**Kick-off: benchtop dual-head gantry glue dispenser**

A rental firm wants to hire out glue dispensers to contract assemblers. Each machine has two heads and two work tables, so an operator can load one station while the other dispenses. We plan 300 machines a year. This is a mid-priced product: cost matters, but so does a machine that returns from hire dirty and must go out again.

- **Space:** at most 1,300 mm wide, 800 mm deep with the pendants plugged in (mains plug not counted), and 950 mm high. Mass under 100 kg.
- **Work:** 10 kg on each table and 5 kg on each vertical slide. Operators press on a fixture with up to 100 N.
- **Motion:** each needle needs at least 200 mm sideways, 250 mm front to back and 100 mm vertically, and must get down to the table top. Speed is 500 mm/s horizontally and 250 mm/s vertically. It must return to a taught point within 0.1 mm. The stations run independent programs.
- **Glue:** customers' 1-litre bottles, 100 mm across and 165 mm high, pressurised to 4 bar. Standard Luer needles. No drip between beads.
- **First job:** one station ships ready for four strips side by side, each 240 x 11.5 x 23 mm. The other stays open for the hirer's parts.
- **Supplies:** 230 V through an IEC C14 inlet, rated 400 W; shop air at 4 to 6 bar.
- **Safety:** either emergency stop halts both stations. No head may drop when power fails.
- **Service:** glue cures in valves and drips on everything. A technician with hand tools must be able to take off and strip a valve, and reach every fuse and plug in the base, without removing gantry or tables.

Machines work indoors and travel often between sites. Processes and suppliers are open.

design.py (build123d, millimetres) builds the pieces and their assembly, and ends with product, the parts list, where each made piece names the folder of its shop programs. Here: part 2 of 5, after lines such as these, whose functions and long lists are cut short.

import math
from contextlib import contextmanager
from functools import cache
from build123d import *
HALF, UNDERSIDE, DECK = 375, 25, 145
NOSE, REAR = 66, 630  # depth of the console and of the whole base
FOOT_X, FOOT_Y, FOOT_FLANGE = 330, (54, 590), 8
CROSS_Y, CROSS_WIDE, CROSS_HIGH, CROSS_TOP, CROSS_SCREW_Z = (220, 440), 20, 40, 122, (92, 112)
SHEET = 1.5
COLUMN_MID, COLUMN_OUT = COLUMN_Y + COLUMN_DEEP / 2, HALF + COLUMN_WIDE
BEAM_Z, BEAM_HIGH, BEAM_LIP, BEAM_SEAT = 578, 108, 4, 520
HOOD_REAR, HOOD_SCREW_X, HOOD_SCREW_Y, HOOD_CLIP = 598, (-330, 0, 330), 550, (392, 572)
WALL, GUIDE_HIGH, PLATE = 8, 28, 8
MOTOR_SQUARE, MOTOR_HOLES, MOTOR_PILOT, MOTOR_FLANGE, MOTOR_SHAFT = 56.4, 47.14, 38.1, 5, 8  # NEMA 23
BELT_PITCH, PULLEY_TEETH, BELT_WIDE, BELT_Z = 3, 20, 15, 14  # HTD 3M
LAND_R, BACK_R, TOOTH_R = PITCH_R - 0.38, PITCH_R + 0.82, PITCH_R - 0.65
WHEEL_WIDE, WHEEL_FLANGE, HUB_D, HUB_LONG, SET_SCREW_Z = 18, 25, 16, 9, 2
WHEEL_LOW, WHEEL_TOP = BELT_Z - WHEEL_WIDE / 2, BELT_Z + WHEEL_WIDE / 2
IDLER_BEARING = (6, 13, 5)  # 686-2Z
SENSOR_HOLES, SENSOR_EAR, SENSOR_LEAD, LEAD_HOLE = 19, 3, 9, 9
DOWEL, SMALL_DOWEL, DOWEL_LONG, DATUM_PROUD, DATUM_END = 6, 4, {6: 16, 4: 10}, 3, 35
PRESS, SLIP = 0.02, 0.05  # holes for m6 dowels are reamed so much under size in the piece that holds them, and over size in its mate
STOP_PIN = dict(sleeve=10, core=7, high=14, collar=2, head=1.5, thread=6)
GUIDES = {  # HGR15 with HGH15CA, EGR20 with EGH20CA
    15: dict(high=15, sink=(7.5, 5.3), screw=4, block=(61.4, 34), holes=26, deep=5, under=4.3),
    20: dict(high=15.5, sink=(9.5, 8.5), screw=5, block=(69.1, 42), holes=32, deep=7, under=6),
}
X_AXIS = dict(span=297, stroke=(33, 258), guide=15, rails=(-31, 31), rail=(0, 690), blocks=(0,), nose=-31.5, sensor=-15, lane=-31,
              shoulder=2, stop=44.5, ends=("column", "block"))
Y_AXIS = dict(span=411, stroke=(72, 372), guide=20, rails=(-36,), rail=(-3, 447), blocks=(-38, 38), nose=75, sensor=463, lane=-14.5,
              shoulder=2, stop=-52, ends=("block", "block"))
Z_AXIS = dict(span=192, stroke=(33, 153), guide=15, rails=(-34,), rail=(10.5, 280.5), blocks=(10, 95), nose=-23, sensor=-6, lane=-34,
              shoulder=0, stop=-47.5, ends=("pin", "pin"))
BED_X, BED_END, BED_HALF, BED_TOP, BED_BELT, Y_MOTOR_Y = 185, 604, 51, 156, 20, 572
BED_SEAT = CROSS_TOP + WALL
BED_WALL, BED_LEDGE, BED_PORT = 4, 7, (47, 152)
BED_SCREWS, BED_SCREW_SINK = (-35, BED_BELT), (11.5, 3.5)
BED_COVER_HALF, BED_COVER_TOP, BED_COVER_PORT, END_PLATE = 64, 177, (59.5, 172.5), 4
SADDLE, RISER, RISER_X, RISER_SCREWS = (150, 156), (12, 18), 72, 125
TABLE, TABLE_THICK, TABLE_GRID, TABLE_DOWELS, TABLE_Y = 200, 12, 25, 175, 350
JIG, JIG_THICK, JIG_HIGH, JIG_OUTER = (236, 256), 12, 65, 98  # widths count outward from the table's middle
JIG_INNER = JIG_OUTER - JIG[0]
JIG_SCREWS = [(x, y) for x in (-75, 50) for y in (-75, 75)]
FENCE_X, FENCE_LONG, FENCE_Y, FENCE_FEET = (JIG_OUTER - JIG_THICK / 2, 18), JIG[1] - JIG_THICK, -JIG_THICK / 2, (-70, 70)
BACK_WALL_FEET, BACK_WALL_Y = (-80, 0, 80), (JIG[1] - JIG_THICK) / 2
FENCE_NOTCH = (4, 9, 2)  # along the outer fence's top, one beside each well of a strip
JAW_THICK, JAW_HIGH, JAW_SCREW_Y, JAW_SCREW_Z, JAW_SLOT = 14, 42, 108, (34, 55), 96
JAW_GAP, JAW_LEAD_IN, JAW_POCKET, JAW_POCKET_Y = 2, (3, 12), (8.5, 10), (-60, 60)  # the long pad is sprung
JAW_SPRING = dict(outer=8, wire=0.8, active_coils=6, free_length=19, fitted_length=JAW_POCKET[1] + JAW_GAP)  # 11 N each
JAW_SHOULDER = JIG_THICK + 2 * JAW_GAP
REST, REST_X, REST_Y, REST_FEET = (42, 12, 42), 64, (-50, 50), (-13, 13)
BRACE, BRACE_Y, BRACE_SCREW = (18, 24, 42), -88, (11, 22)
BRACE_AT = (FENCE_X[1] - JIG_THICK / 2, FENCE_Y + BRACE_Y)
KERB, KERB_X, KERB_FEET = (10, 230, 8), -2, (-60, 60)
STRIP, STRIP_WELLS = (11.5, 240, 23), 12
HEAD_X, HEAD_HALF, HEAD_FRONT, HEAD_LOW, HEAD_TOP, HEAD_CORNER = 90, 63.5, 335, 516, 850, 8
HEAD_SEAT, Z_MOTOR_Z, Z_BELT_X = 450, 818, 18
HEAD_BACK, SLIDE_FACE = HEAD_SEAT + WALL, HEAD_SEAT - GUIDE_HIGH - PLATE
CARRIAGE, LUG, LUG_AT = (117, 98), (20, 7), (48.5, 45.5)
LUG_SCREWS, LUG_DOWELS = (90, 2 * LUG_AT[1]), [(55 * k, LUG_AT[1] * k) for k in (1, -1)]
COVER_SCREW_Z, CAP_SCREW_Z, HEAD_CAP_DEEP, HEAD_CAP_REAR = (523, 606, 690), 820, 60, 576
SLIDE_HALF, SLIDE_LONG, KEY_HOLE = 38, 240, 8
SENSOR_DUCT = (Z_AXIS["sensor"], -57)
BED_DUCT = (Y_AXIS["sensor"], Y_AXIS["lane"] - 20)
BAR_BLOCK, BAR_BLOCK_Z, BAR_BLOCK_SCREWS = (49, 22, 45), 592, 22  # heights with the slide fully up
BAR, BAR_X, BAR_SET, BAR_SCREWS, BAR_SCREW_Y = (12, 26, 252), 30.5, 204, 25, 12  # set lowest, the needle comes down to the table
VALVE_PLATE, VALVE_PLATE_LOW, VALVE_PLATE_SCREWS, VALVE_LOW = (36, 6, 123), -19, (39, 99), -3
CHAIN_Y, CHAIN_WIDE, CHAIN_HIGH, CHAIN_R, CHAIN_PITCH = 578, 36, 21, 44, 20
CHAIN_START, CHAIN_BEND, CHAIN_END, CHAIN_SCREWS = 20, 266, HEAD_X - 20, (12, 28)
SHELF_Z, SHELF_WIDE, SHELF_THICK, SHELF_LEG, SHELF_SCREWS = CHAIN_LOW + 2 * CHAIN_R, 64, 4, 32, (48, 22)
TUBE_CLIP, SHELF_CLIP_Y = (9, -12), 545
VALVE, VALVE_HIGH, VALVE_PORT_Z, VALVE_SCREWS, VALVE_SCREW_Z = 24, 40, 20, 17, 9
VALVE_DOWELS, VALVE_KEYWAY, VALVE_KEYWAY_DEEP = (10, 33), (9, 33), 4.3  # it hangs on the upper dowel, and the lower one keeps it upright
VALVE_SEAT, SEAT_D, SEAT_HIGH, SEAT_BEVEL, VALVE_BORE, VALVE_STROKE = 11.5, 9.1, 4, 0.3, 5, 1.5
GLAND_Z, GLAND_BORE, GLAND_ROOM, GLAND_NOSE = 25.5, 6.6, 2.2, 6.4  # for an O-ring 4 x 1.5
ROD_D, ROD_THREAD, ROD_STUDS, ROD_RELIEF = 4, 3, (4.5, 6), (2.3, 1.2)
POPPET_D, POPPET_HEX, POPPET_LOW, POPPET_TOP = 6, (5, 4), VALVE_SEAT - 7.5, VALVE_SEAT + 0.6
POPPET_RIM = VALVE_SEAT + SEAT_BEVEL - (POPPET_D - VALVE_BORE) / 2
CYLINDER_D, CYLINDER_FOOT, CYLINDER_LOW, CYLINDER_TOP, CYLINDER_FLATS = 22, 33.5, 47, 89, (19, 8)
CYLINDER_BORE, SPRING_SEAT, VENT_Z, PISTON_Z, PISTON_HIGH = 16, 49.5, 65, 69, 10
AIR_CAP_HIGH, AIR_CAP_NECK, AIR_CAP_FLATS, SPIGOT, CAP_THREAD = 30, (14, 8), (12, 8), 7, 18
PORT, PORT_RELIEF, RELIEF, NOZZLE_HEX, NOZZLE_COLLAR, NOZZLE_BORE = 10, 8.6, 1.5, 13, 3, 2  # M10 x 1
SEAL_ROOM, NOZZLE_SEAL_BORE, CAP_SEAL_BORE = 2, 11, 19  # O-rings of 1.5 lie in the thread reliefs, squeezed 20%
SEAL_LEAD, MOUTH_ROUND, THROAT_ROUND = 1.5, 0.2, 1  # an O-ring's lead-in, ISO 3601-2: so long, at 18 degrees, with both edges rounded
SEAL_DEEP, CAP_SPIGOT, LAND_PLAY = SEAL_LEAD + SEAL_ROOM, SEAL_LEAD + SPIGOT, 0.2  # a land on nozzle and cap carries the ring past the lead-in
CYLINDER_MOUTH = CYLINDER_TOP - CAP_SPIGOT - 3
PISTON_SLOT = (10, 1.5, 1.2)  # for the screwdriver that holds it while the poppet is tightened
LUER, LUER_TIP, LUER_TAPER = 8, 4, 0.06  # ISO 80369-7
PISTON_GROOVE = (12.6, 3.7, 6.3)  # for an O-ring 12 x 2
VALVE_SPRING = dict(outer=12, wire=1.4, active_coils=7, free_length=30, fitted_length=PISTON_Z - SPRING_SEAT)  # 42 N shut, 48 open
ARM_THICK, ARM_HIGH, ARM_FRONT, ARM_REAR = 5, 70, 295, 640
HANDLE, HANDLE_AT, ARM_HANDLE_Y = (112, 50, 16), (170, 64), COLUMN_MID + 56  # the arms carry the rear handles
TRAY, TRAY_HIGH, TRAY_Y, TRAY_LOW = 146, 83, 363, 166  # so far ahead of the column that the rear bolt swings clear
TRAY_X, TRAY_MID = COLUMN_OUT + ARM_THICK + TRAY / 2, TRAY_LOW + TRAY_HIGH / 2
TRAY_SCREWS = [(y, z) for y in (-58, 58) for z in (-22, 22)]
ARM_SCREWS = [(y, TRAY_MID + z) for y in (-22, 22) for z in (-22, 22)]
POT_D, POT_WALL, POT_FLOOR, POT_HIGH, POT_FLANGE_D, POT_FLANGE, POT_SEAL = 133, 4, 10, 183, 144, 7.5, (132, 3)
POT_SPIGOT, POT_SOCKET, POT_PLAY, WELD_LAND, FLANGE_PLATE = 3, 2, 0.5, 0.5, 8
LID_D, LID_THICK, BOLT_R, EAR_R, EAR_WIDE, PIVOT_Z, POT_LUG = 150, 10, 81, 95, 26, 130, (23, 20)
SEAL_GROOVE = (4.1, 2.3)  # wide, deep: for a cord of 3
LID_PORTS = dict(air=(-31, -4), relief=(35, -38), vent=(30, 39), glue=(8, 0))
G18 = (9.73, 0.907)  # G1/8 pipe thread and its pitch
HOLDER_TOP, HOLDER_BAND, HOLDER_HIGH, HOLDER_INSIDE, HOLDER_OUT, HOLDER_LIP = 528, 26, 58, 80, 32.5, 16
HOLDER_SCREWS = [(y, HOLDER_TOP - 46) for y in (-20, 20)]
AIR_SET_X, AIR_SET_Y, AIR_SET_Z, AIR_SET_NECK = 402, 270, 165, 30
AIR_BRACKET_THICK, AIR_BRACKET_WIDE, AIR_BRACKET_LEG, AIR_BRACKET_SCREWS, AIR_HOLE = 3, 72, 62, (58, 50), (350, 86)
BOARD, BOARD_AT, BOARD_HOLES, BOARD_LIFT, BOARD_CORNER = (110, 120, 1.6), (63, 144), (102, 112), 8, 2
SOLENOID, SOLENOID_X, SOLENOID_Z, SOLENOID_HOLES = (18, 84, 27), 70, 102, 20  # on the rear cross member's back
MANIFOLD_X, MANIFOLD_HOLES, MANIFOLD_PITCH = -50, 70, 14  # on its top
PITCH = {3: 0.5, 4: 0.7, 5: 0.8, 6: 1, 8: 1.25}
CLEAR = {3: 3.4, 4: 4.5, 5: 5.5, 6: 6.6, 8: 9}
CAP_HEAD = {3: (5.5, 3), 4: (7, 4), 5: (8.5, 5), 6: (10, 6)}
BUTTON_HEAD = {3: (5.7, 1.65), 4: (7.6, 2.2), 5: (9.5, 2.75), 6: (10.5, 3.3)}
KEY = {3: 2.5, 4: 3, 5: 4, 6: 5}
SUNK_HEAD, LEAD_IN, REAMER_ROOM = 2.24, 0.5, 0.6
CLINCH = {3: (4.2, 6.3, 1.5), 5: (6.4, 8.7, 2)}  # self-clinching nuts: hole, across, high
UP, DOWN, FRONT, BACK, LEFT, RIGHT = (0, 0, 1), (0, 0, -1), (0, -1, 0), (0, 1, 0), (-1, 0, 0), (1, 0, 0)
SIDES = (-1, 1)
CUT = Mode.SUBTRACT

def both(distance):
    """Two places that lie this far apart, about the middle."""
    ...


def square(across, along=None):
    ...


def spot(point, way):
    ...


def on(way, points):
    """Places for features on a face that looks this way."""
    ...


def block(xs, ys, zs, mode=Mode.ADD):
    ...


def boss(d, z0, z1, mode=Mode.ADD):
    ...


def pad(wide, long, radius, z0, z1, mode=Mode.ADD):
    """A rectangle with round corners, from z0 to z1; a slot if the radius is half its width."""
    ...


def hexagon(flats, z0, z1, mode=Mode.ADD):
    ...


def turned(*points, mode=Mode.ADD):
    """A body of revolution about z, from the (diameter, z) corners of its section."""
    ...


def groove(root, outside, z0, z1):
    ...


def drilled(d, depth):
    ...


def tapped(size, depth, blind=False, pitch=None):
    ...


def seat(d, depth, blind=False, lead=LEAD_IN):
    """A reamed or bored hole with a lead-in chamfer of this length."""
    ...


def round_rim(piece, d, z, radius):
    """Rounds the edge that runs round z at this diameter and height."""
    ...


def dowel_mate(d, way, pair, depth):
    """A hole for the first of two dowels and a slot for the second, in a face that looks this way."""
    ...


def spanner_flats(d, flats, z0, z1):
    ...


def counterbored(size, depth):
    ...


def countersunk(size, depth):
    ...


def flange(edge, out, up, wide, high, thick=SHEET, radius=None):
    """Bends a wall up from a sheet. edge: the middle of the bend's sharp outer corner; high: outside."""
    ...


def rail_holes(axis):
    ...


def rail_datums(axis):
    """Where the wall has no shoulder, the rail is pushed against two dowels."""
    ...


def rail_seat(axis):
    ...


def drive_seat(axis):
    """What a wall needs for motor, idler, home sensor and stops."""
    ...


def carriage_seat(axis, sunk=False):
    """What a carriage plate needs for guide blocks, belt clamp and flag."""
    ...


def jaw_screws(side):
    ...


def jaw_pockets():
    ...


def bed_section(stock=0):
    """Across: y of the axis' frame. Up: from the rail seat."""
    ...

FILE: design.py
@cache
def make_y_bed():
    """Turns on a dowel in the front cross member, within the play of its screws, until the table runs square to X."""
    ends = {-1: Y_MOTOR_Y - BED_END, 1: Y_MOTOR_Y - NOSE}
    with BuildPart() as piece:
        extrude(Plane.YZ.offset(ends[-1]) * bed_section(), amount=BED_END - NOSE)
        for way, x in ends.items():
            with on((way, 0, 0), [(x, y - BED_BELT, BED_PORT[1] - BED_SEAT) for y in both(2 * BED_PORT[0])]):
                tapped(4, 10, blind=True)
        rail_seat(Y_AXIS)
        drive_seat(Y_AXIS)
        with Locations(*[(Y_MOTOR_Y - y, x - BED_BELT) for y in CROSS_Y for x in BED_SCREWS]):
            drilled(CLEAR[6], WALL)
            boss(BED_SCREW_SINK[0], -BED_SCREW_SINK[1], Y_AXIS["shoulder"], CUT)
        with Locations((Y_MOTOR_Y - CROSS_Y[0], -BED_BELT)):
            seat(DOWEL + SLIP, WALL)
        with Locations(BED_DUCT):
            drilled(LEAD_HOLE, WALL)
    return piece.part


def bed_cover_section():
    bulb = 2 * (BED_COVER_HALF - BED_COVER_PORT[0])
    with BuildSketch() as section:
        Rectangle(2 * BED_COVER_PORT[0], 2.5, align=(Align.CENTER, Align.MAX))
        with Locations(*[(x, BED_COVER_PORT[1] - BED_COVER_TOP) for x in both(2 * BED_COVER_PORT[0])]):
            RectangleRounded(bulb, bulb, 2)
    return section.sketch


@cache
def make_y_cover():
    half = (BED_END - NOSE) / 2
    with BuildPart() as piece:
        extrude(Plane.XZ * bed_cover_section(), amount=half, both=True)
        for end in SIDES:
            with on((0, end, 0), [(x, end * half, BED_COVER_PORT[1] - BED_COVER_TOP) for x in both(2 * BED_COVER_PORT[0])]):
                tapped(3, 8, blind=True)
    return piece.part


@cache
def make_y_end_plate():
    with BuildPart() as piece:
        block((-BED_COVER_HALF, BED_COVER_HALF), (-END_PLATE, 0), (DECK + 0.3, BED_COVER_TOP))
        fillet(piece.edges().filter_by(Axis.Y), 2)
        for size, (x, z) in ((4, BED_PORT), (3, BED_COVER_PORT)):
            with on(BACK, [(-x, 0, z), (x, 0, z)]):
                drilled(CLEAR[size], END_PLATE)
    return piece.part


@cache
def make_y_saddle():
    with BuildPart() as piece:
        with Locations((0, -BED_BELT, GUIDE_HIGH + PLATE)):
            block(both(SADDLE[0]), both(SADDLE[1]), (-PLATE, 0))
            with Locations(*square(RISER_SCREWS, 2 * RISER_X)):
                tapped(5, PLATE)
        carriage_seat(Y_AXIS)
    return piece.part


@cache
def make_riser():
    with BuildPart() as piece:
        block(both(RISER[0]), both(SADDLE[0]), (-RISER[1], 0))
        with Locations(*[(0, y) for y in both(RISER_SCREWS)]):
            drilled(CLEAR[5], RISER[1])
    return piece.part


@cache
def make_table():
    with BuildPart() as piece:
        pad(TABLE, TABLE, 5, 0, TABLE_THICK)
        with Locations((0, 0, TABLE_THICK)):
            with GridLocations(TABLE_GRID, TABLE_GRID, 7, 7):
                tapped(5, 8.7, blind=True)  # blind, so that no glue drips through
            with Locations(*square(2 * RISER_X, RISER_SCREWS)):
                counterbored(5, TABLE_THICK)
            with Locations(*[(0, y) for y in both(TABLE_DOWELS)]):
                seat(DOWEL - PRESS, TABLE_THICK)
    return piece.part


def fixture_feet(side):
    """The screws that come up through a fixture's floor into fences, back wall and rests."""
    return ([(x, FENCE_Y + y) for x in FENCE_X for y in FENCE_FEET]
            + [((JIG_INNER + JIG_OUTER) / 2 + x, BACK_WALL_Y) for x in BACK_WALL_FEET]
            + [(REST_X + x, y) for x in REST_FEET for y in REST_Y if side < 0])


def fixture_floor(side):
    with BuildPart() as piece:
        block((JIG_INNER, JIG_OUTER), both(JIG[1]), (0, JIG_THICK))
        with on(DOWN, [(x, y, 0) for x, y in fixture_feet(side)]):
            countersunk(5, JIG_THICK)
        with on(DOWN, [(0, -TABLE_DOWELS / 2, 0)]):
            seat(DOWEL + 0.1, JIG_THICK)
        with Locations((0, 0, JIG_THICK)):
            with Locations(*JIG_SCREWS):
                counterbored(5, JIG_THICK)
            with Locations((0, TABLE_DOWELS / 2)):
                pad(DOWEL + 0.1, DOWEL + 3, DOWEL / 2 + 0.05, -JIG_THICK, 0, CUT)
            with Locations(*([(BRACE_AT[0] - BRACE_SCREW[0], BRACE_AT[1])] if side > 0 else [(KERB_X, FENCE_Y + y) for y in KERB_FEET])):
                tapped(4, JIG_THICK)
        if side < 0:
            mirror(about=Plane.YZ, mode=Mode.REPLACE)
    return piece.part


@cache
def make_left_fixture_floor():
    return fixture_floor(-1)


@cache
def make_right_fixture_floor():
    return fixture_floor(1)


def upright(xs, ys, high, feet):
    """A fixture wall that stands on z = 0, with threads for the screws from below."""
    block(xs, ys, (0, high))
    with on(DOWN, [(x, y, 0) for x, y in feet]):
        tapped(5, 15, blind=True)


@cache
def make_outer_fence():
    deep, wide, high = FENCE_NOTCH
    with BuildPart() as piece:
        upright(both(JIG_THICK), both(FENCE_LONG), JIG_HIGH, [(0, y) for y in FENCE_FEET])
        with Locations((-JIG_THICK / 2, 0, JIG_HIGH)), GridLocations(0, STRIP[1] / STRIP_WELLS, 1, STRIP_WELLS):
            pad(2 * deep, wide, 3.1, -high, 0, CUT)
    return piece.part


@cache
def make_inner_fence():
    with BuildPart() as piece:
        upright(both(JIG_THICK), both(FENCE_LONG), JIG_HIGH, [(0, y) for y in FENCE_FEET])
        with Locations(*[Pos(0, y, z) * Rot(0, 90, 0) for y in both(2 * JAW_SCREW_Y - JAW_SLOT) for z in JAW_SCREW_Z]):
            pad(CLEAR[5], JAW_SLOT + CLEAR[5], CLEAR[5] / 2, *both(JIG_THICK), CUT)
        with on(LEFT, [(-JIG_THICK / 2, BRACE_Y, BRACE_SCREW[1])]):
            tapped(4, JIG_THICK)
    return piece.part


@cache
def make_back_wall():
    with BuildPart() as piece:
        upright(both(JIG[0]), both(JIG_THICK), JIG_HIGH, [(x, 0) for x in BACK_WALL_FEET])
    return piece.part


@cache
def make_work_rest():
    with BuildPart() as piece:
        upright(both(REST[0]), both(REST[1]), REST[2], [(x, 0) for x in REST_FEET])
    return piece.part


def fixture_pad(long):
    block((0, JAW_THICK), (-FENCE_LONG / 2, long - FENCE_LONG / 2), (JIG_HIGH - JAW_HIGH, JIG_HIGH))


@cache
def make_long_pad():
    """A sprung jaw: the strips are pushed in from the front, up to the back wall, and it packs them against the outer fence."""
    (back, long), front = JAW_LEAD_IN, FENCE_LONG / 2
    with BuildPart() as piece:
        fixture_pad(FENCE_LONG)
        with BuildSketch():
            Polygon((JAW_THICK - back, front), (JAW_THICK, front - long), (JAW_THICK, front), align=None)
        extrude(amount=JIG_HIGH, mode=CUT)
        with on(LEFT, [(0, y, z) for y, z in jaw_screws(-1)]):
            tapped(4, 9.5, blind=True)
        with on(LEFT, jaw_pockets()):
            drilled(*JAW_POCKET)
    return piece.part


@cache
def make_short_pad():
    """Slides in the fence's slots, and is clamped there as an end stop."""
    with BuildPart() as piece:
        fixture_pad(FENCE_LONG - 2 * JAW_SCREW_Y)
        with on(LEFT, [(0, y, z) for y, z in jaw_screws(1)]):
            tapped(5, JAW_THICK)
    return piece.part


def coil_spring(spring):
    with BuildPart() as piece:
        boss(spring["outer"], 0, spring["fitted_length"])
        boss(spring["outer"] - 2 * spring["wire"], 0, spring["fitted_length"], CUT)
    return piece.part


@cache
def make_jaw_spring():
    return coil_spring(JAW_SPRING)


@cache
def make_fixture_brace():
    foot, wide, high = BRACE
    with BuildPart() as piece:
        block((-foot, -2 * SHEET), both(wide), (0, SHEET))
        flange((0, 0, 0), RIGHT, UP, wide, high)
        with Locations((-BRACE_SCREW[0], 0, SHEET), spot((0, 0, BRACE_SCREW[1]), RIGHT)):
            drilled(CLEAR[4], SHEET)
    return piece.part


@cache
def make_fixture_kerb():
    with BuildPart() as piece:
        block(both(KERB[0]), both(KERB[1]), (0, KERB[2]))
        with Locations(*[(0, y, KERB[2]) for y in KERB_FEET]):
            drilled(CLEAR[4], KERB[2])
    return piece.part


# ---------------------------------------------------------------- heads

@cache
def make_x_carriage():
    """Its four lugs reach through the slits above and below the beam cover; the head hangs on dowels in two of them."""
    top, notch = BEAM_SEAT - HEAD_BACK, CARRIAGE[0] / 2 + X_AXIS["nose"]
    with BuildPart() as piece:
        block(both(CARRIAGE[0]), both(CARRIAGE[1]), (GUIDE_HIGH, GUIDE_HIGH + PLATE))
        with Locations(*[(x, 0) for x in both(CARRIAGE[0])]):
            pad(2 * notch, CARRIAGE[1] - 2 * LUG[1], 5.5, GUIDE_HIGH, GUIDE_HIGH + PLATE, CUT)
        with Locations(*[(x, y, top) for x, y in square(2 * LUG_AT[0], 2 * LUG_AT[1])]):
            block(both(LUG[0]), both(LUG[1]), (GUIDE_HIGH - top, 0))
        with Locations(*[(x, y, top) for x, y in square(*LUG_SCREWS)]):
            tapped(4, 10, blind=True)
        with Locations(*[(x, y, top) for x, y in LUG_DOWELS]):
            seat(SMALL_DOWEL - PRESS, DOWEL_LONG[SMALL_DOWEL] / 2 + 0.5, blind=True)
        carriage_seat(X_AXIS)
    return piece.part


def on_z_axis(x, z):
    """A place on a head, in the frame of its Z axis."""
    return (Z_MOTOR_Z - z, x - Z_BELT_X)


def lug_screws():
    return [on_z_axis(x, BEAM_Z + z) for x, z in square(*LUG_SCREWS)]


def lug_dowels():
    return [(*on_z_axis(x, BEAM_Z + z), -WALL) for x, z in LUG_DOWELS]


def shelf_screws():
    return [on_z_axis(x, SHELF_Z - SHELF_SCREWS[1]) for x in both(SHELF_SCREWS[0])]


@cache
def make_z_back_plate():
    half, shoulder = HEAD_HALF - SHEET, HEAD_TOP - HEAD_CAP_DEEP - 6
    steps = [(half, HEAD_LOW), (half, shoulder), (half - SHEET, shoulder + 5), (half - SHEET, HEAD_TOP - SHEET - 2), (half - SHEET - 2, HEAD_TOP - SHEET)]
    with BuildPart() as piece:
        with BuildSketch():
            Polygon(*[on_z_axis(x, z) for x, z in steps], *[on_z_axis(-x, z) for x, z in reversed(steps)], align=None)
        extrude(amount=WALL, dir=DOWN)
        rail_seat(Z_AXIS)
        drive_seat(Z_AXIS)
        with on(DOWN, [(x, y, -WALL) for x, y, _ in rail_datums(Z_AXIS)]):
            seat(SMALL_DOWEL - PRESS, WALL)
        with Locations(*lug_screws()):
            drilled(CLEAR[4], WALL)
        dowel_mate(SMALL_DOWEL, DOWN, lug_dowels(), WALL)
        with Locations(*shelf_screws()):
            tapped(4, WALL)
        with Locations(SENSOR_DUCT):
            drilled(LEAD_HOLE, WALL)
        for side in SIDES:
            edge = [on_z_axis(side * half, z) for z in COVER_SCREW_Z] + [on_z_axis(side * (half - SHEET), CAP_SCREW_Z)]
            with on((0, side, 0), [(x, y, -WALL / 2) for x, y in edge]):
                tapped(3, 8, blind=True)
    return piece.part


def bar_block_screws():
    """In the Z slide's frame."""
    return [(x - Z_AXIS["stroke"][0], y) for x, y in (on_z_axis(x, BAR_BLOCK_Z) for x in both(BAR_BLOCK_SCREWS))]


@cache
def make_z_slide():
    with BuildPart() as piece:
        block((Z_AXIS["nose"], Z_AXIS["nose"] + SLIDE_LONG), (-SLIDE_HALF - Z_BELT_X, SLIDE_HALF - Z_BELT_X), (GUIDE_HIGH, GUIDE_HIGH + PLATE))
        carriage_seat(Z_AXIS, sunk=True)
        with Locations(*[(x, y, GUIDE_HIGH + PLATE) for x, y in bar_block_screws()]):
            tapped(5, PLATE)
        with Locations((Z_AXIS["span"] - Z_AXIS["stroke"][0], 0, GUIDE_HIGH + PLATE)):
            drilled(KEY_HOLE, PLATE)  # over the idler's screw, when the slide is up
    return piece.part


@cache
def make_bar_block():
    """The valve bar is clamped to either of its sides."""
    wide, deep, high = BAR_BLOCK
    with BuildPart() as piece:
        block(both(wide), (-deep, 0), both(high))
        with on(FRONT, [(x, -deep, 0) for x in both(BAR_BLOCK_SCREWS)]):
            counterbored(5, deep)
        for side in SIDES:
            with on((side, 0, 0), [(side * wide / 2, -BAR_SCREW_Y, z) for z in both(BAR_SCREWS)]):
                tapped(5, 13, blind=True)
    return piece.part


@cache
def make_valve_bar():
    thick, deep, high = BAR
    slot = BAR_SET + BAR_SCREWS
    with BuildPart() as piece:
        block(both(thick), (-deep, 0), (0, high))
        with Locations(Pos(0, -BAR_SCREW_Y, high - 10 - slot / 2) * Rot(0, 90, 0)):
            pad(slot + 5.2, 5.2, 2.6, *both(thick), CUT)
        with on(FRONT, [(0, -deep, VALVE_PLATE_LOW + z) for z in VALVE_PLATE_SCREWS]):
            tapped(4, 7.5, blind=True)
    return piece.part


@cache
def make_valve_plate():
    wide, thick, high = VALVE_PLATE
    with BuildPart() as piece:
        block(both(wide), (-thick, 0), (0, high))
        fillet(piece.edges().filter_by(Axis.Y), 2)
        with on(FRONT, [(0, -thick, z) for z in VALVE_PLATE_SCREWS]):
            countersunk(4, thick)
        with on(FRONT, [(x, -thick, VALVE_LOW + VALVE_SCREW_Z) for x in both(VALVE_SCREWS)]):
            tapped(3, thick)
        with on(FRONT, [(0, -thick, VALVE_LOW + z) for z in VALVE_DOWELS]):
            seat(SMALL_DOWEL - PRESS, thick)
    return piece.part


@cache
def make_head_cover():
    """Origin: the middle of its front face, at bench height."""
    with BuildPart() as piece:
        block((HEAD_CORNER - HEAD_HALF, HEAD_HALF - HEAD_CORNER), (0, SHEET), (HEAD_LOW, HEAD_TOP))
        for side in SIDES:
            flange((side * HEAD_HALF, 0, (HEAD_LOW + HEAD_TOP) / 2), (side, 0, 0), BACK, HEAD_TOP - HEAD_LOW,
                   HEAD_BACK + 1 - HEAD_FRONT, radius=HEAD_CORNER - SHEET)
            with on((side, 0, 0), [(side * HEAD_HALF, HEAD_BACK - WALL / 2 - HEAD_FRONT, z) for z in (*COVER_SCREW_Z, CAP_SCREW_Z)]):
                drilled(CLEAR[3], SHEET)
    return piece.part


@cache
def make_head_cap():
    """Closes the cover's top and hoods the Z motor. z = 0 is its top face."""
    half, bend, front = HEAD_HALF - SHEET, 2 * SHEET, HEAD_FRONT + SHEET + 0.3
    start, end = HEAD_FRONT + HEAD_CORNER + 1, HEAD_CAP_REAR - bend
    with BuildPart() as piece:
        block((bend - half, half - bend), (front, end), (-SHEET, 0))
        fillet(piece.edges().filter_by(Axis.Z).group_by(Axis.Y)[0], 4)
        flange((0, HEAD_CAP_REAR, 0), BACK, DOWN, 2 * (half - bend) - 1, HEAD_CAP_DEEP)
        for side in SIDES:
            flange((side * half, (start + end - 0.5) / 2, 0), (side, 0, 0), DOWN, end - 0.5 - start, HEAD_CAP_DEEP)
            with on((side, 0, 0), [(side * half, HEAD_BACK - WALL / 2, CAP_SCREW_Z - HEAD_TOP)]):
                drilled(CLEAR[3], SHEET)
        with Locations(*[Pos(10 * k, HEAD_CAP_REAR, -HEAD_CAP_DEEP / 2 - 2) * Rot(90, 0, 0) for k in range(-4, 5)]):
            pad(4, 36, 2, 0, SHEET, CUT)  # vents
    return piece.part


@cache
def make_chain_bracket():
    t = SHELF_THICK
    with BuildPart() as piece:
        block(both(SHELF_WIDE), (2 * t, HOOD_REAR - HEAD_BACK), (-t, 0))
        flange((0, 0, 0), FRONT, DOWN, SHELF_WIDE, SHELF_LEG, t)
        with on(FRONT, [(x, 0, -SHELF_SCREWS[1]) for x in both(SHELF_SCREWS[0])]):
            drilled(CLEAR[4], t)
        with Locations(*[(CHAIN_END + x - HEAD_X, CHAIN_Y - HEAD_BACK) for x in CHAIN_SCREWS], (0, SHELF_CLIP_Y - HEAD_BACK)):
            tapped(3, t)
    return piece.part


# ---------------------------------------------------------------- valve

@cache
def make_glue_body():
    """Comes off its dowels to the front, after two screws."""
    low, high = VALVE_KEYWAY
    with BuildPart() as piece:
        block(both(VALVE), both(VALVE), (0, VALVE_HIGH))
        with on(DOWN, [(0, 0, 0)]):
            tapped(PORT, VALVE_SEAT + SEAT_HIGH - 2, blind=True, pitch=1)  # the thread's core hole ends as the seat ring's bed
            seat(NOZZLE_SEAL_BORE, SEAL_DEEP, lead=SEAL_LEAD)
            drilled(VALVE_BORE, VALVE_PORT_Z + 3)
            drilled(ROD_D + 0.1, VALVE_HIGH)
        round_rim(piece, NOZZLE_SEAL_BORE + 2 * LEAD_IN, 0, MOUTH_ROUND)
        round_rim(piece, NOZZLE_SEAL_BORE, SEAL_LEAD, THROAT_ROUND)
        with Locations((0, 0, VALVE_HIGH)):
            tapped(PORT, SPIGOT + 1, blind=True, pitch=1)
        with Locations((0, 0, VALVE_HIGH - SPIGOT - 3)):
            seat(GLAND_BORE, VALVE_HIGH - SPIGOT - 3 - GLAND_Z - REAMER_ROOM, blind=True)
        with on(FRONT, [(0, -VALVE / 2, VALVE_PORT_Z)]):
            tapped(5, 5.2, blind=True)
            drilled(2.5, VALVE / 2)
        with on(FRONT, [(x, -VALVE / 2, VALVE_SCREW_Z) for x in both(VALVE_SCREWS)]):
            drilled(CLEAR[3], VALVE)
        with Locations(Pos(0, VALVE / 2, (low + high) / 2) * Rot(90, 0, 0)):
            pad(SMALL_DOWEL + SLIP, high - low + SMALL_DOWEL + SLIP, (SMALL_DOWEL + SLIP) / 2, 0, VALVE_KEYWAY_DEEP, CUT)
    return piece.part


@cache
def make_valve_seat():
    """A PTFE ring, pushed into the body and backed by the nozzle; it is hooked out and renewed when worn."""
    with BuildPart() as piece:
        turned((VALVE_BORE + 2 * SEAT_BEVEL, 0), (SEAT_D, 0), (SEAT_D, SEAT_HIGH - SEAT_BEVEL), (SEAT_D - 2 * SEAT_BEVEL, SEAT_HIGH),
               (VALVE_BORE, SEAT_HIGH), (VALVE_BORE, SEAT_BEVEL))
    return piece.part


@cache
def make_nozzle():
    tip = -NOZZLE_COLLAR - LUER
    with BuildPart() as piece:
        hexagon(NOZZLE_HEX, -NOZZLE_COLLAR, 0)
        turned((0, tip), (LUER_TIP, tip), (LUER_TIP + LUER_TAPER * LUER, -NOZZLE_COLLAR), (PORT, -NOZZLE_COLLAR), (PORT, VALVE_SEAT - 0.7),
               (PORT_RELIEF, VALVE_SEAT), (0, VALVE_SEAT))
        boss(NOZZLE_SEAL_BORE - LAND_PLAY, 0, SEAL_LEAD)
        groove(PORT_RELIEF, PORT, SEAL_LEAD, SEAL_DEEP)
        with Locations((0, 0, VALVE_SEAT)):
            drilled(NOZZLE_BORE, VALVE_SEAT - tip)
            drilled(POPPET_D + 1, VALVE_SEAT)
    return piece.part


@cache
def make_valve_cylinder():
    """Its floor stops the piston, so it sets stroke and suck-back: each turn out of the body takes 1 mm off, and a nut locks it."""
    d, top, nose = CYLINDER_D, CYLINDER_TOP, GLAND_Z + GLAND_ROOM
    with BuildPart() as piece:
        turned((0, nose), (GLAND_NOSE - 0.6, nose), (GLAND_NOSE, nose + 0.3), (GLAND_NOSE, CYLINDER_FOOT), (PORT_RELIEF, CYLINDER_FOOT),
               (PORT, CYLINDER_FOOT + 0.7), (PORT, CYLINDER_LOW), (d - 1, CYLINDER_LOW), (d, CYLINDER_LOW + 0.5), (d, top - 0.5), (d - 1, top), (0, top))
        groove(PORT_RELIEF, PORT, CYLINDER_LOW - RELIEF, CYLINDER_LOW)
        spanner_flats(d, CYLINDER_FLATS[0], CYLINDER_LOW, CYLINDER_LOW + CYLINDER_FLATS[1])
        with Locations((0, 0, top)):
            tapped(CAP_THREAD, CAP_SPIGOT + 1, blind=True, pitch=1)
            seat(CAP_SEAL_BORE, SEAL_DEEP, lead=SEAL_LEAD)
            drilled(VALVE_SPRING["outer"] + 1, top - SPRING_SEAT)
            drilled(ROD_D + 0.2, top)
        with Locations((0, 0, CYLINDER_MOUTH)):
            seat(CYLINDER_BORE, CYLINDER_MOUTH - PISTON_Z + VALVE_STROKE, lead=SEAL_LEAD)
        round_rim(piece, CAP_SEAL_BORE + 2 * LEAD_IN, top, MOUTH_ROUND)
        round_rim(piece, CAP_SEAL_BORE, top - SEAL_LEAD, THROAT_ROUND)
        round_rim(piece, CYLINDER_BORE, CYLINDER_MOUTH - SEAL_LEAD, THROAT_ROUND)
        with on(FRONT, [(0, -d / 2, VENT_Z)]):
            drilled(2.5, d / 2)  # vents the spring room
    return piece.part


@cache
def make_air_cap():
    d, (neck, shoulder) = CYLINDER_D, AIR_CAP_NECK
    with BuildPart() as piece:
        turned((0, -CAP_SPIGOT), (CAP_THREAD - 1.4, -CAP_SPIGOT), (CAP_THREAD, 0.7 - CAP_SPIGOT), (CAP_THREAD, 0), (d, 0), (d, shoulder),
               (neck, shoulder + (d - neck) / 2), (neck, AIR_CAP_HIGH - 0.5), (neck - 1, AIR_CAP_HIGH), (0, AIR_CAP_HIGH))
        boss(CAP_SEAL_BORE - LAND_PLAY, -SEAL_LEAD, 0)
        groove(CAP_THREAD - 1.4, CAP_THREAD, -SEAL_DEEP, -SEAL_LEAD)
        spanner_flats(neck, AIR_CAP_FLATS[0], AIR_CAP_HIGH - AIR_CAP_FLATS[1], AIR_CAP_HIGH)
        with Locations((0, 0, AIR_CAP_HIGH)):
            tapped(5, 6)
            drilled(5 - PITCH[5], AIR_CAP_HIGH + CAP_SPIGOT)
    return piece.part


@cache
def make_piston():
    d, (root, low, high) = CYLINDER_BORE - 0.1, PISTON_GROOVE
    with BuildPart() as piece:
        turned((0, 0), (d - 1, 0), (d, 0.5), (d, PISTON_HIGH - 0.5), (d - 1, PISTON_HIGH), (0, PISTON_HIGH))
        groove(root, d, low, high)
        with on(DOWN, [(0, 0, 0)]):
            tapped(ROD_THREAD, ROD_STUDS[1] + 0.8, blind=True)
        long, wide, deep = PISTON_SLOT
        pad(long, wide, wide / 2, PISTON_HIGH - deep, PISTON_HIGH, CUT)
    return piece.part


@cache
def make_valve_rod():
    """Ground bar. Poppet and piston are tightened against its shoulders; its M3 studs pass the rod seal without touching."""
    (root, relief), low, top = ROD_RELIEF, POPPET_TOP - ROD_STUDS[0], PISTON_Z + ROD_STUDS[1]
    with BuildPart() as piece:
        turned((0, low), (ROD_THREAD - 0.6, low), (ROD_THREAD, low + 0.3), (ROD_THREAD, POPPET_TOP), (ROD_D - 0.3, POPPET_TOP), (ROD_D, POPPET_TOP + 0.5),
               (ROD_D, PISTON_Z), (ROD_THREAD, PISTON_Z), (ROD_THREAD, top - 0.3), (ROD_THREAD - 0.6, top), (0, top))
        groove(root, ROD_THREAD, POPPET_TOP - relief, POPPET_TOP)
        groove(root, ROD_THREAD, PISTON_Z, PISTON_Z + relief)
    return piece.part


@cache
def make_poppet():
    """Its cone shuts upward against the seat, and so draws the last drop back. A 5 mm nut driver takes it off."""
    flats, high = POPPET_HEX
    with BuildPart() as piece:
        hexagon(flats, POPPET_LOW, POPPET_LOW + high)
        turned((0, POPPET_LOW + high), (POPPET_D, POPPET_LOW + high), (POPPET_D, POPPET_RIM), (POPPET_D - 2 * (POPPET_TOP - POPPET_RIM), POPPET_TOP), (0, POPPET_TOP))
        with Locations((0, 0, POPPET_TOP)):
            tapped(ROD_THREAD, ROD_STUDS[0] + 0.8, blind=True)
    return piece.part


@cache
def make_valve_spring():
    return coil_spring(VALVE_SPRING)


# ---------------------------------------------------------------- pots, holders and brackets

def arm_holes():
    return [(TRAY_Y + y, TRAY_MID + z) for y, z in TRAY_SCREWS], [(COLUMN_MID + y, z) for y, z in ARM_SCREWS]


@cache
def make_tray_arm():
    """The left one is the right one, turned over."""
    with BuildPart() as piece:
        block(both(ARM_THICK), (ARM_FRONT, ARM_REAR), [TRAY_MID + z for z in both(ARM_HIGH)])
        fillet(piece.edges().filter_by(Axis.X), 4)
        tray_holes, column_holes = arm_holes()
        with on(LEFT, [(-ARM_THICK / 2, y, z) for y, z in tray_holes]):
            countersunk(5, ARM_THICK)
        with on(LEFT, [(-ARM_THICK / 2, ARM_HANDLE_Y + y, TRAY_MID) for y in both(HANDLE[0])]):
            countersunk(6, ARM_THICK)
        with on(RIGHT, [(ARM_THICK / 2, y, z) for y, z in column_holes]):
            drilled(CLEAR[5], ARM_THICK)
    return piece.part

@cache
def make_pot_tray():
    """Its four corners are TIG welded, so that it carries the pot as a box. The beads are not drawn."""
    flat = TRAY - 4 * SHEET
    with BuildPart() as piece:
        block(both(flat), both(flat), (0, SHEET))
        for out in (LEFT, RIGHT, FRONT, BACK):
            flange(Vector(out) * TRAY / 2, out, UP, flat - 1, TRAY_HIGH)
        for side in SIDES:  # front and rear walls reach over the corners
            block(both(TRAY), (side * TRAY / 2, side * (TRAY / 2 - SHEET)), (3 * SHEET, TRAY_HIGH))
            block((side * TRAY / 2, side * (TRAY / 2 - SHEET)), both(TRAY - 2 * SHEET - 1), (3 * SHEET, TRAY_HIGH))
        with on(RIGHT, [(TRAY / 2, y, TRAY_HIGH / 2 + z) for y, z in TRAY_SCREWS]):
            drilled(CLINCH[5][0], SHEET)
        with on(FRONT, [(0, -TRAY / 2, 60)]):
            drilled(4, SHEET)
    return piece.part


@cache
def make_pot_floor():
    """Its spigot centres the shell and backs the root; its rim is bevelled at 45 degrees, for a weld through the whole wall."""
    spigot, ledge, bevel = POT_D - 2 * POT_WALL - POT_PLAY, POT_FLOOR - POT_SPIGOT, POT_WALL - WELD_LAND
    with BuildPart() as piece:
        turned((0, 0), (POT_D, 0), (POT_D, ledge - bevel), (POT_D - 2 * bevel, ledge), (spigot, ledge), (spigot, POT_FLOOR - 1), (spigot - 2, POT_FLOOR),
               (0, POT_FLOOR))
    return piece.part


@cache
def make_pot_shell():
    with BuildPart() as piece:
        boss(POT_D, POT_FLOOR - POT_SPIGOT, POT_HIGH - POT_FLANGE + POT_SOCKET)
        boss(POT_D - 2 * POT_WALL, 0, POT_HIGH, CUT)
    return piece.part


@cache
def make_pot_flange():
    """Its socket sits over the shell. It is faced and grooved after welding."""
    outside, (wide, deep) = POT_SEAL[0] + 2 * POT_SEAL[1], SEAL_GROOVE
    with BuildPart() as piece:
        boss(POT_FLANGE_D, -POT_FLANGE, 0)
        drilled(POT_D - 2 * POT_WALL, POT_FLANGE)
        boss(POT_D + POT_PLAY, -POT_FLANGE, POT_SOCKET - POT_FLANGE, CUT)
        turned((outside, 0), (outside, -deep), (outside - 2 * wide, -deep), (outside - 2 * wide, 0), mode=CUT)
    return piece.part


@cache
def make_pot_lug():
    wide, high = POT_LUG
    with BuildPart() as piece:
        block((POT_D / 2 - 2, BOLT_R + 10), both(wide), both(high))
        boss(POT_D, *both(high), CUT)
        with Locations((BOLT_R + 10, 0)):
            pad(40, 10.6, 1, *both(high), CUT)
        with on(BACK, [(BOLT_R, wide / 2, 0)]):
            seat(8 - PRESS, wide)
    return piece.part


@cache
def make_pot_lid():
    """The right pot's lid is the left one's, turned over."""
    with BuildPart() as piece:
        with BuildSketch() as outline:
            Circle(LID_D / 2)
            with PolarLocations(0, 3):
                RectangleRounded(EAR_R, EAR_WIDE, 3, align=(Align.MIN, Align.CENTER))
            with PolarLocations(BOLT_R + 10, 3):
                SlotCenterToCenter(20, CLEAR[8], mode=CUT)
        extrude(amount=LID_THICK / 2, both=True)
        with Locations(*[(x, y, LID_THICK / 2) for x, y in LID_PORTS.values()]):
            tapped(G18[0], LID_THICK)
    return piece.part


@cache
def make_pendant_holder():
    half, bend, band = HOLDER_INSIDE / 2 + SHEET, 2 * SHEET, HOLDER_TOP - HOLDER_BAND / 2
    with BuildPart() as piece:
        block((0, SHEET), (bend - half, half - bend), (HOLDER_TOP - HOLDER_BAND, HOLDER_TOP))
        block((0, SHEET), both(HOLDER_INSIDE - 16), (HOLDER_TOP - HOLDER_HIGH, HOLDER_TOP))
        for side in SIDES:
            flange((0, side * half, band), (0, side, 0), RIGHT, HOLDER_BAND, HOLDER_OUT - bend)
            flange((HOLDER_OUT, side * half, band), RIGHT, (0, -side, 0), HOLDER_BAND, HOLDER_LIP)
        with on(LEFT, [(0, y, z) for y, z in HOLDER_SCREWS]):
            drilled(CLEAR[4], SHEET)
    return piece.part


@cache
def make_air_bracket():
    t, reach = AIR_BRACKET_THICK, AIR_SET_X - HALF
    with BuildPart() as piece:
        block((2 * t, reach + 22), both(AIR_BRACKET_WIDE), (-t, 0))
        chamfer(piece.edges().filter_by(Axis.Z).group_by(Axis.X)[-1], 20)
        flange((0, 0, 0), LEFT, DOWN, AIR_BRACKET_WIDE, AIR_BRACKET_LEG, t)
        with Locations((reach, 0)):
            drilled(AIR_SET_NECK + 0.5, t)
        with on(LEFT, [(0, y, -AIR_BRACKET_SCREWS[1]) for y in both(AIR_BRACKET_SCREWS[0])]):
            drilled(CLEAR[4], t)
    return piece.part


@cache
def make_interface_board():
    with BuildPart() as piece:
        pad(BOARD[0], BOARD[1], BOARD_CORNER, 0, BOARD[2])
        with Locations(*[(x, y, BOARD[2]) for x, y in square(*BOARD_HOLES)]):
            drilled(3.2, BOARD[2])
    return piece.part


# ---------------------------------------------------------------- standard parts

@cache
def make_screw(standard, size, length):
    tip = 0.12 * size if size < 6 else 0.6
    shank = [(size, tip - length), (size - 2 * tip, -length), (0, -length)]
    with BuildPart() as piece:
        if standard == "ISO4762":
            head, top = CAP_HEAD[size]
            turned((0, top), (0.9 * head, top), (head, 0.9 * top), (head, 0), (size, 0), *shank)
            hexagon(KEY[size], 0.45 * top, top, CUT)
        elif standard == "ISO7380":
            head, top = BUTTON_HEAD[size]
            turned((0, top), (0.5 * head, top), (0.9 * head, 0.45 * top), (head, 0.15 * top), (head, 0), (size, 0), *shank)
            hexagon(KEY[size] * 0.78, 0.4 * top, top, CUT)
        elif standard == "ISO10642":
            turned((0, 0), (SUNK_HEAD * size, 0), (size, (1 - SUNK_HEAD) * size / 2), *shank)
            hexagon(KEY[size] * 0.78, -0.44 * size, 0, CUT)
        elif standard == "ISO4017":
            turned((0, 0), (size, 0), *shank)
            hexagon(CAP_HEAD[size][0], 0, 0.7 * size)
        else:
            turned((0, 0), (size, 0), *shank)
            hexagon(size / 2, -0.5 * size, 0, CUT)
    return piece.part


@cache
def make_jaw_screw():
    with BuildPart() as piece:
        turned((0, 4), (8.2, 4), (9, 3.6), (9, 0), (5, 0), (5, -JAW_SHOULDER), (4, -JAW_SHOULDER), (4, -JAW_SHOULDER - 8), (0, -JAW_SHOULDER - 8))
        hexagon(KEY[3], 1.5, 4, CUT)
    return piece.part


@cache
def make_ring(bore, outside, thick):
    with BuildPart() as piece:
        boss(outside, 0, thick)
        boss(bore, 0, thick, CUT)
    return piece.part


@cache
def make_nut(size, flats, thick):
    with BuildPart() as piece:
        hexagon(flats, 0, thick)
        boss(size, 0, thick, CUT)
    return piece.part


@cache
def make_dowel(d, long):
    with BuildPart() as piece:
        boss(d, 0, long)
        chamfer(piece.edges().filter_by(GeomType.CIRCLE), d / 10)
    return piece.part


@cache
def make_o_ring(bore, cord):
    with BuildPart() as piece:
        Torus((bore + cord) / 2, cord / 2)
    return piece.part


@cache
def make_clinch_nut(size):
    hole, across, high = CLINCH[size]
    with BuildPart() as piece:
        turned((size, -0.9), (hole, -0.9), (hole, 0), (across, 0), (across, high), (size, high))
    return piece.part


@cache
def make_grommet(hole, wall):
    """Lines a hole that cables pass; its barb snaps out behind the wall."""
    with BuildPart() as piece:
        turned((hole - 2.5, 1), (hole + 3, 1), (hole + 3, 0), (hole, 0), (hole, -wall), (hole + 1, -wall), (hole - 1, -wall - 1.5), (hole - 2.5, -wall - 1.5))
    return piece.part


@cache
def make_slot_grommet(wide, long, radius, wall):
    with BuildPart() as piece:
        for grow, z0, z1 in ((1.5, 0, 1), (0, -wall, 0), (0.5, -wall - 1.2, -wall)):
            pad(wide + 2 * grow, long + 2 * grow, radius + grow, z0, z1)
        chamfer(piece.edges().group_by(Axis.Z)[0], 0.9)
        pad(wide - 2, long - 2, radius - 1, -wall - 1.2, 1, CUT)
    return piece.part


@cache
def make_foot():
    with BuildPart() as piece:
        turned((0, 0), (44, 0), (40, -UNDERSIDE), (0, -UNDERSIDE))
        fillet(piece.edges().group_by(Axis.Z)[0], 4)
        boss(8, 0, FOOT_FLANGE - 0.5)
    return piece.part


@cache
def make_handle():
    """Stands on z = 0, and is screwed on from behind."""
    long, high, thick = HANDLE
    grip = long + thick + 2
    with BuildPart() as piece:
        with on(RIGHT, [(-grip / 2, 0, high - thick / 2)]):
            turned((0, 0), (thick - 2, 0), (thick, 1), (thick, grip - 1), (thick - 2, grip), (0, grip))
        with Locations(*[(x, 0) for x in both(long)]):
            boss(thick - 2, 0, high - thick / 2)
        with on(DOWN, [(x, 0, 0) for x in both(long)]):
            drilled(6, 16)
    return piece.part


@cache
def make_stop_pin():
    sleeve, core, high, collar, head, thread = STOP_PIN.values()
    with BuildPart() as piece:
        turned((0, 0.5 - WALL), (thread, 0.5 - WALL), (thread, 0), (sleeve, 0), (sleeve, collar), (core, collar), (core, high - head),
               (core + 1, high - head), (core + 1, high), (0, high))
        hexagon(4, high - 3, high, CUT)
    return piece.part


@cache
def make_stop_sleeve():
    with BuildPart() as piece:
        boss(STOP_PIN["sleeve"], STOP_PIN["collar"], STOP_PIN["high"] - STOP_PIN["head"])
        boss(STOP_PIN["core"], 0, STOP_PIN["high"], CUT)
    return piece.part


# ---------------------------------------------------------------- bought parts of the axes

@cache
def make_motor(long, brake=0):
    with BuildPart() as piece:
        pad(MOTOR_SQUARE, MOTOR_SQUARE, 4, -long, 0)
        with Locations(*square(MOTOR_SQUARE)):
            pad(19, 19, 4, -long, -MOTOR_FLANGE, CUT)
        with Locations(*square(MOTOR_HOLES)):
            drilled(5, MOTOR_FLANGE)
        boss(MOTOR_PILOT, 0, 1.6)
        boss(MOTOR_SHAFT + 0.1, -20, 1.6, CUT)
        block((MOTOR_SQUARE / 2, MOTOR_SQUARE / 2 + 6), both(16), (2 - long, 12 - long))  # socket
        if brake:
            boss(50, -long - brake, -long)
    return piece.part


@cache
def make_motor_shaft():
    with BuildPart() as piece:
        turned((0, -19.95), (MOTOR_SHAFT, -19.95), (MOTOR_SHAFT, 29.5), (MOTOR_SHAFT - 1, 30), (0, 30))
        with PolarLocations(MOTOR_SHAFT / 2, 2, angular_range=180):
            block((-0.5, 1), both(6), (5, 30), CUT)
    return piece.part


def toothed_wheel():
    with BuildSketch(Plane.XY.offset(WHEEL_LOW)) as teeth:
        Circle(LAND_R)
        with PolarLocations(TOOTH_R, PULLEY_TEETH):
            Circle(1, mode=CUT)
    extrude(teeth.sketch, amount=WHEEL_WIDE)
    boss(WHEEL_FLANGE, WHEEL_LOW, WHEEL_LOW + 1)
    boss(WHEEL_FLANGE, WHEEL_TOP - 1, WHEEL_TOP)


@cache
def make_pulley():
    with BuildPart() as piece:
        toothed_wheel()
        boss(HUB_D, WHEEL_LOW - HUB_LONG, WHEEL_LOW)
        boss(MOTOR_SHAFT, WHEEL_LOW - HUB_LONG, WHEEL_TOP, CUT)
        with Locations(spot((HUB_D / 2, 0, SET_SCREW_Z), RIGHT), spot((0, HUB_D / 2, SET_SCREW_Z), BACK)):
            drilled(3, HUB_D / 2)
    return piece.part


@cache
def make_idler():
    _, outside, wide = IDLER_BEARING
    with BuildPart() as piece:
        toothed_wheel()
        boss(outside - 2, WHEEL_LOW, WHEEL_TOP, CUT)
        for z in (WHEEL_LOW, WHEEL_TOP - wide):
            boss(outside - 0.01, z, z + wide, CUT)  # press fit, N7
    return piece.part


@cache
def make_belt(span):
    step = 360 / PULLEY_TEETH
    with BuildPart() as piece:
        with BuildSketch(Plane.XY.offset(BELT_Z)):
            with Locations((span / 2, 0)):
                SlotCenterToCenter(span, 2 * BACK_R)
                SlotCenterToCenter(span, 2 * LAND_R, mode=CUT)
                teeth = GridLocations(BELT_PITCH, 2 * TOOTH_R, span // BELT_PITCH + 1, 2).local_locations
            for x, start in ((0, 90), (span, -90)):
                teeth += [Pos(x, 0) * Rot(0, 0, start + k * step) * Pos(TOOTH_R, 0) for k in range(1, PULLEY_TEETH // 2)]
            with Locations(*teeth):
                Circle(0.87)
        extrude(amount=BELT_WIDE / 2, both=True)
    return piece.part


def rail_section(size, play=0.0):
    high = GUIDES[size]["high"]
    with BuildSketch(Plane.YZ) as section:
        Rectangle(size + 2 * play, high + play, align=(Align.CENTER, Align.MIN))
        with Locations(*[(y, high - 5) for y in both(size)]):
            Rectangle(3 - 2 * play, 3 - 2 * play, rotation=45, mode=CUT)
    return section.sketch


@cache
def make_rail(size, start, end):
    guide, long = GUIDES[size], end - start
    with BuildPart() as piece:
        extrude(rail_section(size), amount=long)
        with Locations(*[(x, 0, guide["high"]) for x in rail_holes(dict(rail=(0, long)))]):
            drilled(CLEAR[guide["screw"]], guide["high"])
            drilled(*guide["sink"])
    return piece.part


@cache
def make_guide_block(size):
    guide = GUIDES[size]
    long, wide = guide["block"]
    with BuildPart() as piece:
        block(both(long - 22), both(wide), (guide["under"], GUIDE_HIGH))
        block(both(long), both(wide - 1), (guide["under"], GUIDE_HIGH - 1))  # end caps with wipers
        with on(RIGHT, [(long / 2, 0, GUIDE_HIGH - 6)]):
            boss(5, 0, 5)  # grease nipple
        extrude(rail_section(size, 0.03), amount=long, both=True, mode=CUT)
        with Locations(*[(x, y, GUIDE_HIGH) for x, y in square(guide["holes"])]):
            drilled(guide["screw"], guide["deep"])
    return piece.part


@cache
def make_home_sensor():
    with BuildPart() as piece:
        pad(SENSOR_HOLES + 7, 10, 3, 0, SENSOR_EAR)
        block(both(7), both(14), (0, 23))
        block(both(7), both(5), (14, 23), CUT)
        with Locations(*[(x, 0, SENSOR_EAR) for x in both(SENSOR_HOLES)]):
            drilled(CLEAR[3], SENSOR_EAR)
    return piece.part


def chain_place(run):
    """The place this far along the chain from its fixed end, seen from the front."""
    straight, bend = CHAIN_BEND - CHAIN_START, math.pi * CHAIN_R
    turn = min(max(run - straight, 0), bend)
    return (Pos(CHAIN_START + min(run, straight), CHAIN_HIGH / 2 + CHAIN_R) * Rot(0, 0, math.degrees(turn / CHAIN_R))
            * Pos(max(run - straight - bend, 0), -CHAIN_R))


@cache
def make_cable_chain():
    links = round((2 * CHAIN_BEND - CHAIN_START - CHAIN_END + math.pi * CHAIN_R) / CHAIN_PITCH)
    pivots = [chain_place(k * CHAIN_PITCH) for k in range(1, links)]
    with BuildPart() as piece:
        with BuildSketch(Plane.XZ) as cheek:
            with Locations((0, CHAIN_HIGH / 2 + CHAIN_R)):
                SlotCenterToCenter(2 * CHAIN_BEND, 2 * CHAIN_R + CHAIN_HIGH)
                SlotCenterToCenter(2 * CHAIN_BEND, 2 * CHAIN_R - CHAIN_HIGH, mode=CUT)
            with Locations((CHAIN_START, 0), (CHAIN_END, 2 * CHAIN_R - CHAIN_HIGH)):
                Rectangle(2 * CHAIN_BEND, 2 * CHAIN_R + CHAIN_HIGH, align=(Align.MAX, Align.MIN), mode=CUT)
            with Locations(*pivots[1:-1]), Locations(*[(0, y) for y in both(CHAIN_HIGH)]):
                Rectangle(1.5, 12, mode=CUT)
        extrude(amount=CHAIN_WIDE / 2, both=True)
        extrude(cheek.sketch, amount=CHAIN_WIDE / 2 - SHEET, both=True, mode=CUT)
        with BuildSketch(Plane.XZ):
            with Locations(*[chain_place((k + 0.5) * CHAIN_PITCH) for k in range(2, links - 2)]):
                with Locations(*[(0, y) for y in both(CHAIN_HIGH - SHEET - 0.8)]):
                    Rectangle(10, SHEET)
        extrude(amount=CHAIN_WIDE / 2 - SHEET, both=True)
        with BuildSketch(Plane.XZ.offset(CHAIN_WIDE / 2), Plane.XZ.offset(0.6 - CHAIN_WIDE / 2)):
            with Locations(*pivots):
                Circle(3)
        extrude(amount=-0.6, mode=CUT)
        for x, z in ((CHAIN_START, 0), (CHAIN_END, 2 * CHAIN_R)):
            block((x, x + 36), both(CHAIN_WIDE - SHEET), (z, z + SHEET))
            with Locations(*[(x + dx, 0, z + SHEET) for dx in CHAIN_SCREWS]):
                drilled(CLEAR[3], SHEET)
    return piece.part


@cache
def make_tube_clip(tube):
    out, ahead = TUBE_CLIP
    with BuildPart() as piece:
        block((0, 2), (ahead, 4), both(8))
        with Locations((8, ahead)):
            pad(16, 10, 3, *both(8))
        with Locations((out, ahead)):
            boss(tube + 0.2, *both(8), CUT)
            block((0, out), both(tube - 1), both(8), CUT)  # the tube snaps in through this mouth
        with on(RIGHT, [(2, 0, 0)]):
            drilled(CLEAR[3], 2)
    return piece.part


# ---------------------------------------------------------------- bought parts for glue and air

@cache
def make_elbow(d, tube):
    """Swivel elbow with an M5 stud and its own gasket; its tube leaves along x."""
    rise = 3 + d / 2
    with BuildPart() as piece:
        boss(5, -4, 0)
        hexagon(8, 0, 2.5)
        boss(0.7 * d, 2.5, rise)
        with on(RIGHT, [(0, 0, rise)]):
            turned((0, -0.5 * d), (0.8 * d, -0.5 * d), (d, -0.3 * d), (d, 0.9 * d), (0.7 * d, 0.9 * d), (0.7 * d, d), (d, d), (d, 1.1 * d), (0, 1.1 * d))
            boss(tube, -1.5, 1.1 * d, CUT)
        boss(2.5, -4, rise, CUT)
    return piece.part


@cache
def make_needle():
    with BuildPart() as piece:
        turned((0.6, -12.5), (1.2, -12.5), (3.5, -3), (6, -2), (6, 7), (7.5, 7), (7.5, 8),
               (LUER_TIP + LUER_TAPER * 6 - 0.08, 8), (LUER_TIP - 0.08, 2), (3.8, 0), (2, -2))  # Luer socket, ISO 80369-7, pushed tight
    return piece.part


@cache
def make_swing_bolt():
    with BuildPart() as piece:
        boss(8, 0, 75)  # DIN 444 B
        with on(BACK, [(0, 0, 0)]):
            boss(18, *both(9))
            boss(8.1, *both(9), CUT)
    return piece.part


@cache
def make_eye_nut():
    with BuildPart() as piece:
        turned((0, 0), (17, 0), (17, 3), (14, 10), (0, 10))
        with on(BACK, [(0, 0, 24)]):
            Torus(16, 2.4)
        boss(8, 0, 16, CUT)
    return piece.part


@cache
def make_bottle():
    with BuildPart() as piece:
        turned((0, 0), (100, 0), (100, 130), (50, 150), (50, 165), (47, 165), (47, 149), (97, 129), (97, 1.5), (0, 1.5))
    return piece.part


def pipe_stud(flats, high):
    """G1/8, ISO 228. The sealing ring that such fittings carry under their hexagon is not drawn."""
    boss(G18[0], -8, 0)
    hexagon(flats, 0, high)


@cache
def make_pot_regulator():
    with BuildPart() as piece:
        pipe_stud(14, 30)
        pad(38, 38, 13, 30, 70)
        with on(BACK, [(0, 19, 50)]):
            turned((0, -6), (26, -6), (30, 0), (30, 10), (28, 10), (28, 34), (24, 36), (0, 36))
        with Locations((0, 0, 70)):
            drilled(G18[0], 8)
        boss(5, -8, 70, CUT)
    return piece.part


@cache
def make_gauge():
    with BuildPart() as piece:
        turned((0, 0), (12, 0), (12, 7), (38, 7), (41, 10), (41, 33), (34, 33), (34, 29), (0, 29))
    return piece.part


@cache
def make_gauge_dial():
    with BuildPart() as piece:
        boss(34, 29, 31)
        with PolarLocations(13.5, 9, start_angle=45, angular_range=270, endpoint=True):
            block(both(3), both(0.6), (30.7, 31), CUT)
        block((-12, 3), both(1), (31, 31.6))
    return piece.part


@cache
def make_slide_valve():
    with BuildPart() as piece:
        pipe_stud(14, 9)
        turned((0, 9), (12, 9), (12, 55), (8, 55), (8, 60), (12, 60), (12, 64), (0, 64))
        boss(5, -8, 64, CUT)
        boss(6, 50, 64, CUT)
    return piece.part


@cache
def make_valve_sleeve():
    with BuildPart() as piece:
        turned((12, 9), (22, 9), (26, 12), (26, 15), (20, 18), (20, 34), (26, 41), (26, 45), (12, 45))
    return piece.part


@cache
def make_relief_valve():
    with BuildPart() as piece:
        pipe_stud(17, 10)
        turned((0, 10), (16, 10), (16, 26), (18, 26), (18, 30), (11, 32), (11, 39), (0, 39))
        with on(RIGHT, [(0, 0, 14)]):
            boss(11, 0, 20)
        boss(4, -8, 12, CUT)
    return piece.part


@cache
def make_vent_valve():
    with BuildPart() as piece:
        pipe_stud(14, 4)
        turned((0, 4), (18, 4), (18, 20), (14, 26), (6, 28), (6, 33), (0, 33))
        boss(4, -8, 10, CUT)
    return piece.part


@cache
def make_tube_gland():
    with BuildPart() as piece:
        pipe_stud(14, 12)
        turned((0, 12), (12, 12), (9, 16), (0, 16))
        boss(6, -8, 16, CUT)
    return piece.part


@cache
def make_air_set():
    with BuildPart() as piece:
        pad(42, 42, 6, -50, 0)
        turned((0, 0), (AIR_SET_NECK, 0), (AIR_SET_NECK, 13), (28, 13), (28, 42), (24, 45), (0, 45))
        with Locations(spot((0, 21, -20), BACK), spot((0, -21, -20), FRONT)):  # G1/4 ports with push-in fittings
            turned((0, 0), (17, 0), (17, 8), (14, 8), (14, 16), (0, 16))
            boss(6, 2, 16, CUT)
    return piece.part


@cache
def make_filter_bowl():
    with BuildPart() as piece:
        turned((36, 0), (41, 0), (41, -48), (32, -55), (9, -55), (9, -66), (6, -66), (6, -74), (0, -74), (0, -52), (30, -52), (36, -47))
        with PolarLocations(20.5, 6), on(RIGHT, [(0, 0, -20)]):
            pad(4, 4, 1.5, -1, 0, CUT)  # sight marks
    return piece.part


@cache
def make_solenoid():
    wide, long, high = SOLENOID
    with BuildPart() as piece:
        block(both(wide), (-long / 2 + 16, long / 2 - 16), (0, high))
        block(both(wide + 2), (-long / 2 - 12, -long / 2 + 16), (2, high + 4))  # coil with its socket
        with Locations(*[(0, y, high) for y in both(SOLENOID_HOLES)]):
            drilled(CLEAR[3], high)
        with Locations(spot((0, long / 2 - 16, high / 2), BACK), spot((0, 0, high), UP)):
            boss(11, 0, 10)
    return piece.part


@cache
def make_manifold():
    with BuildPart() as piece:
        pad(MANIFOLD_HOLES + 10, 14, 4, 0, 3)
        block(both(56), both(14), (0, 18))
        with Locations(*[(x, 0, 3) for x in both(MANIFOLD_HOLES)]):
            drilled(CLEAR[3], 3)
        with Locations(*[spot(((k - 1.5) * MANIFOLD_PITCH, 7, 10), BACK) for k in range(4)], spot((0, -7, 10), FRONT)):
            boss(12, 0, 8)
    return piece.part


@cache
def make_strip():
    wide, long, high = STRIP
    with BuildPart() as piece:
        block(both(wide), both(long), (0, high))
        with GridLocations(0, long / STRIP_WELLS, 1, STRIP_WELLS):
            block(both(5), both(9), (high - 6, high), CUT)
    return piece.part
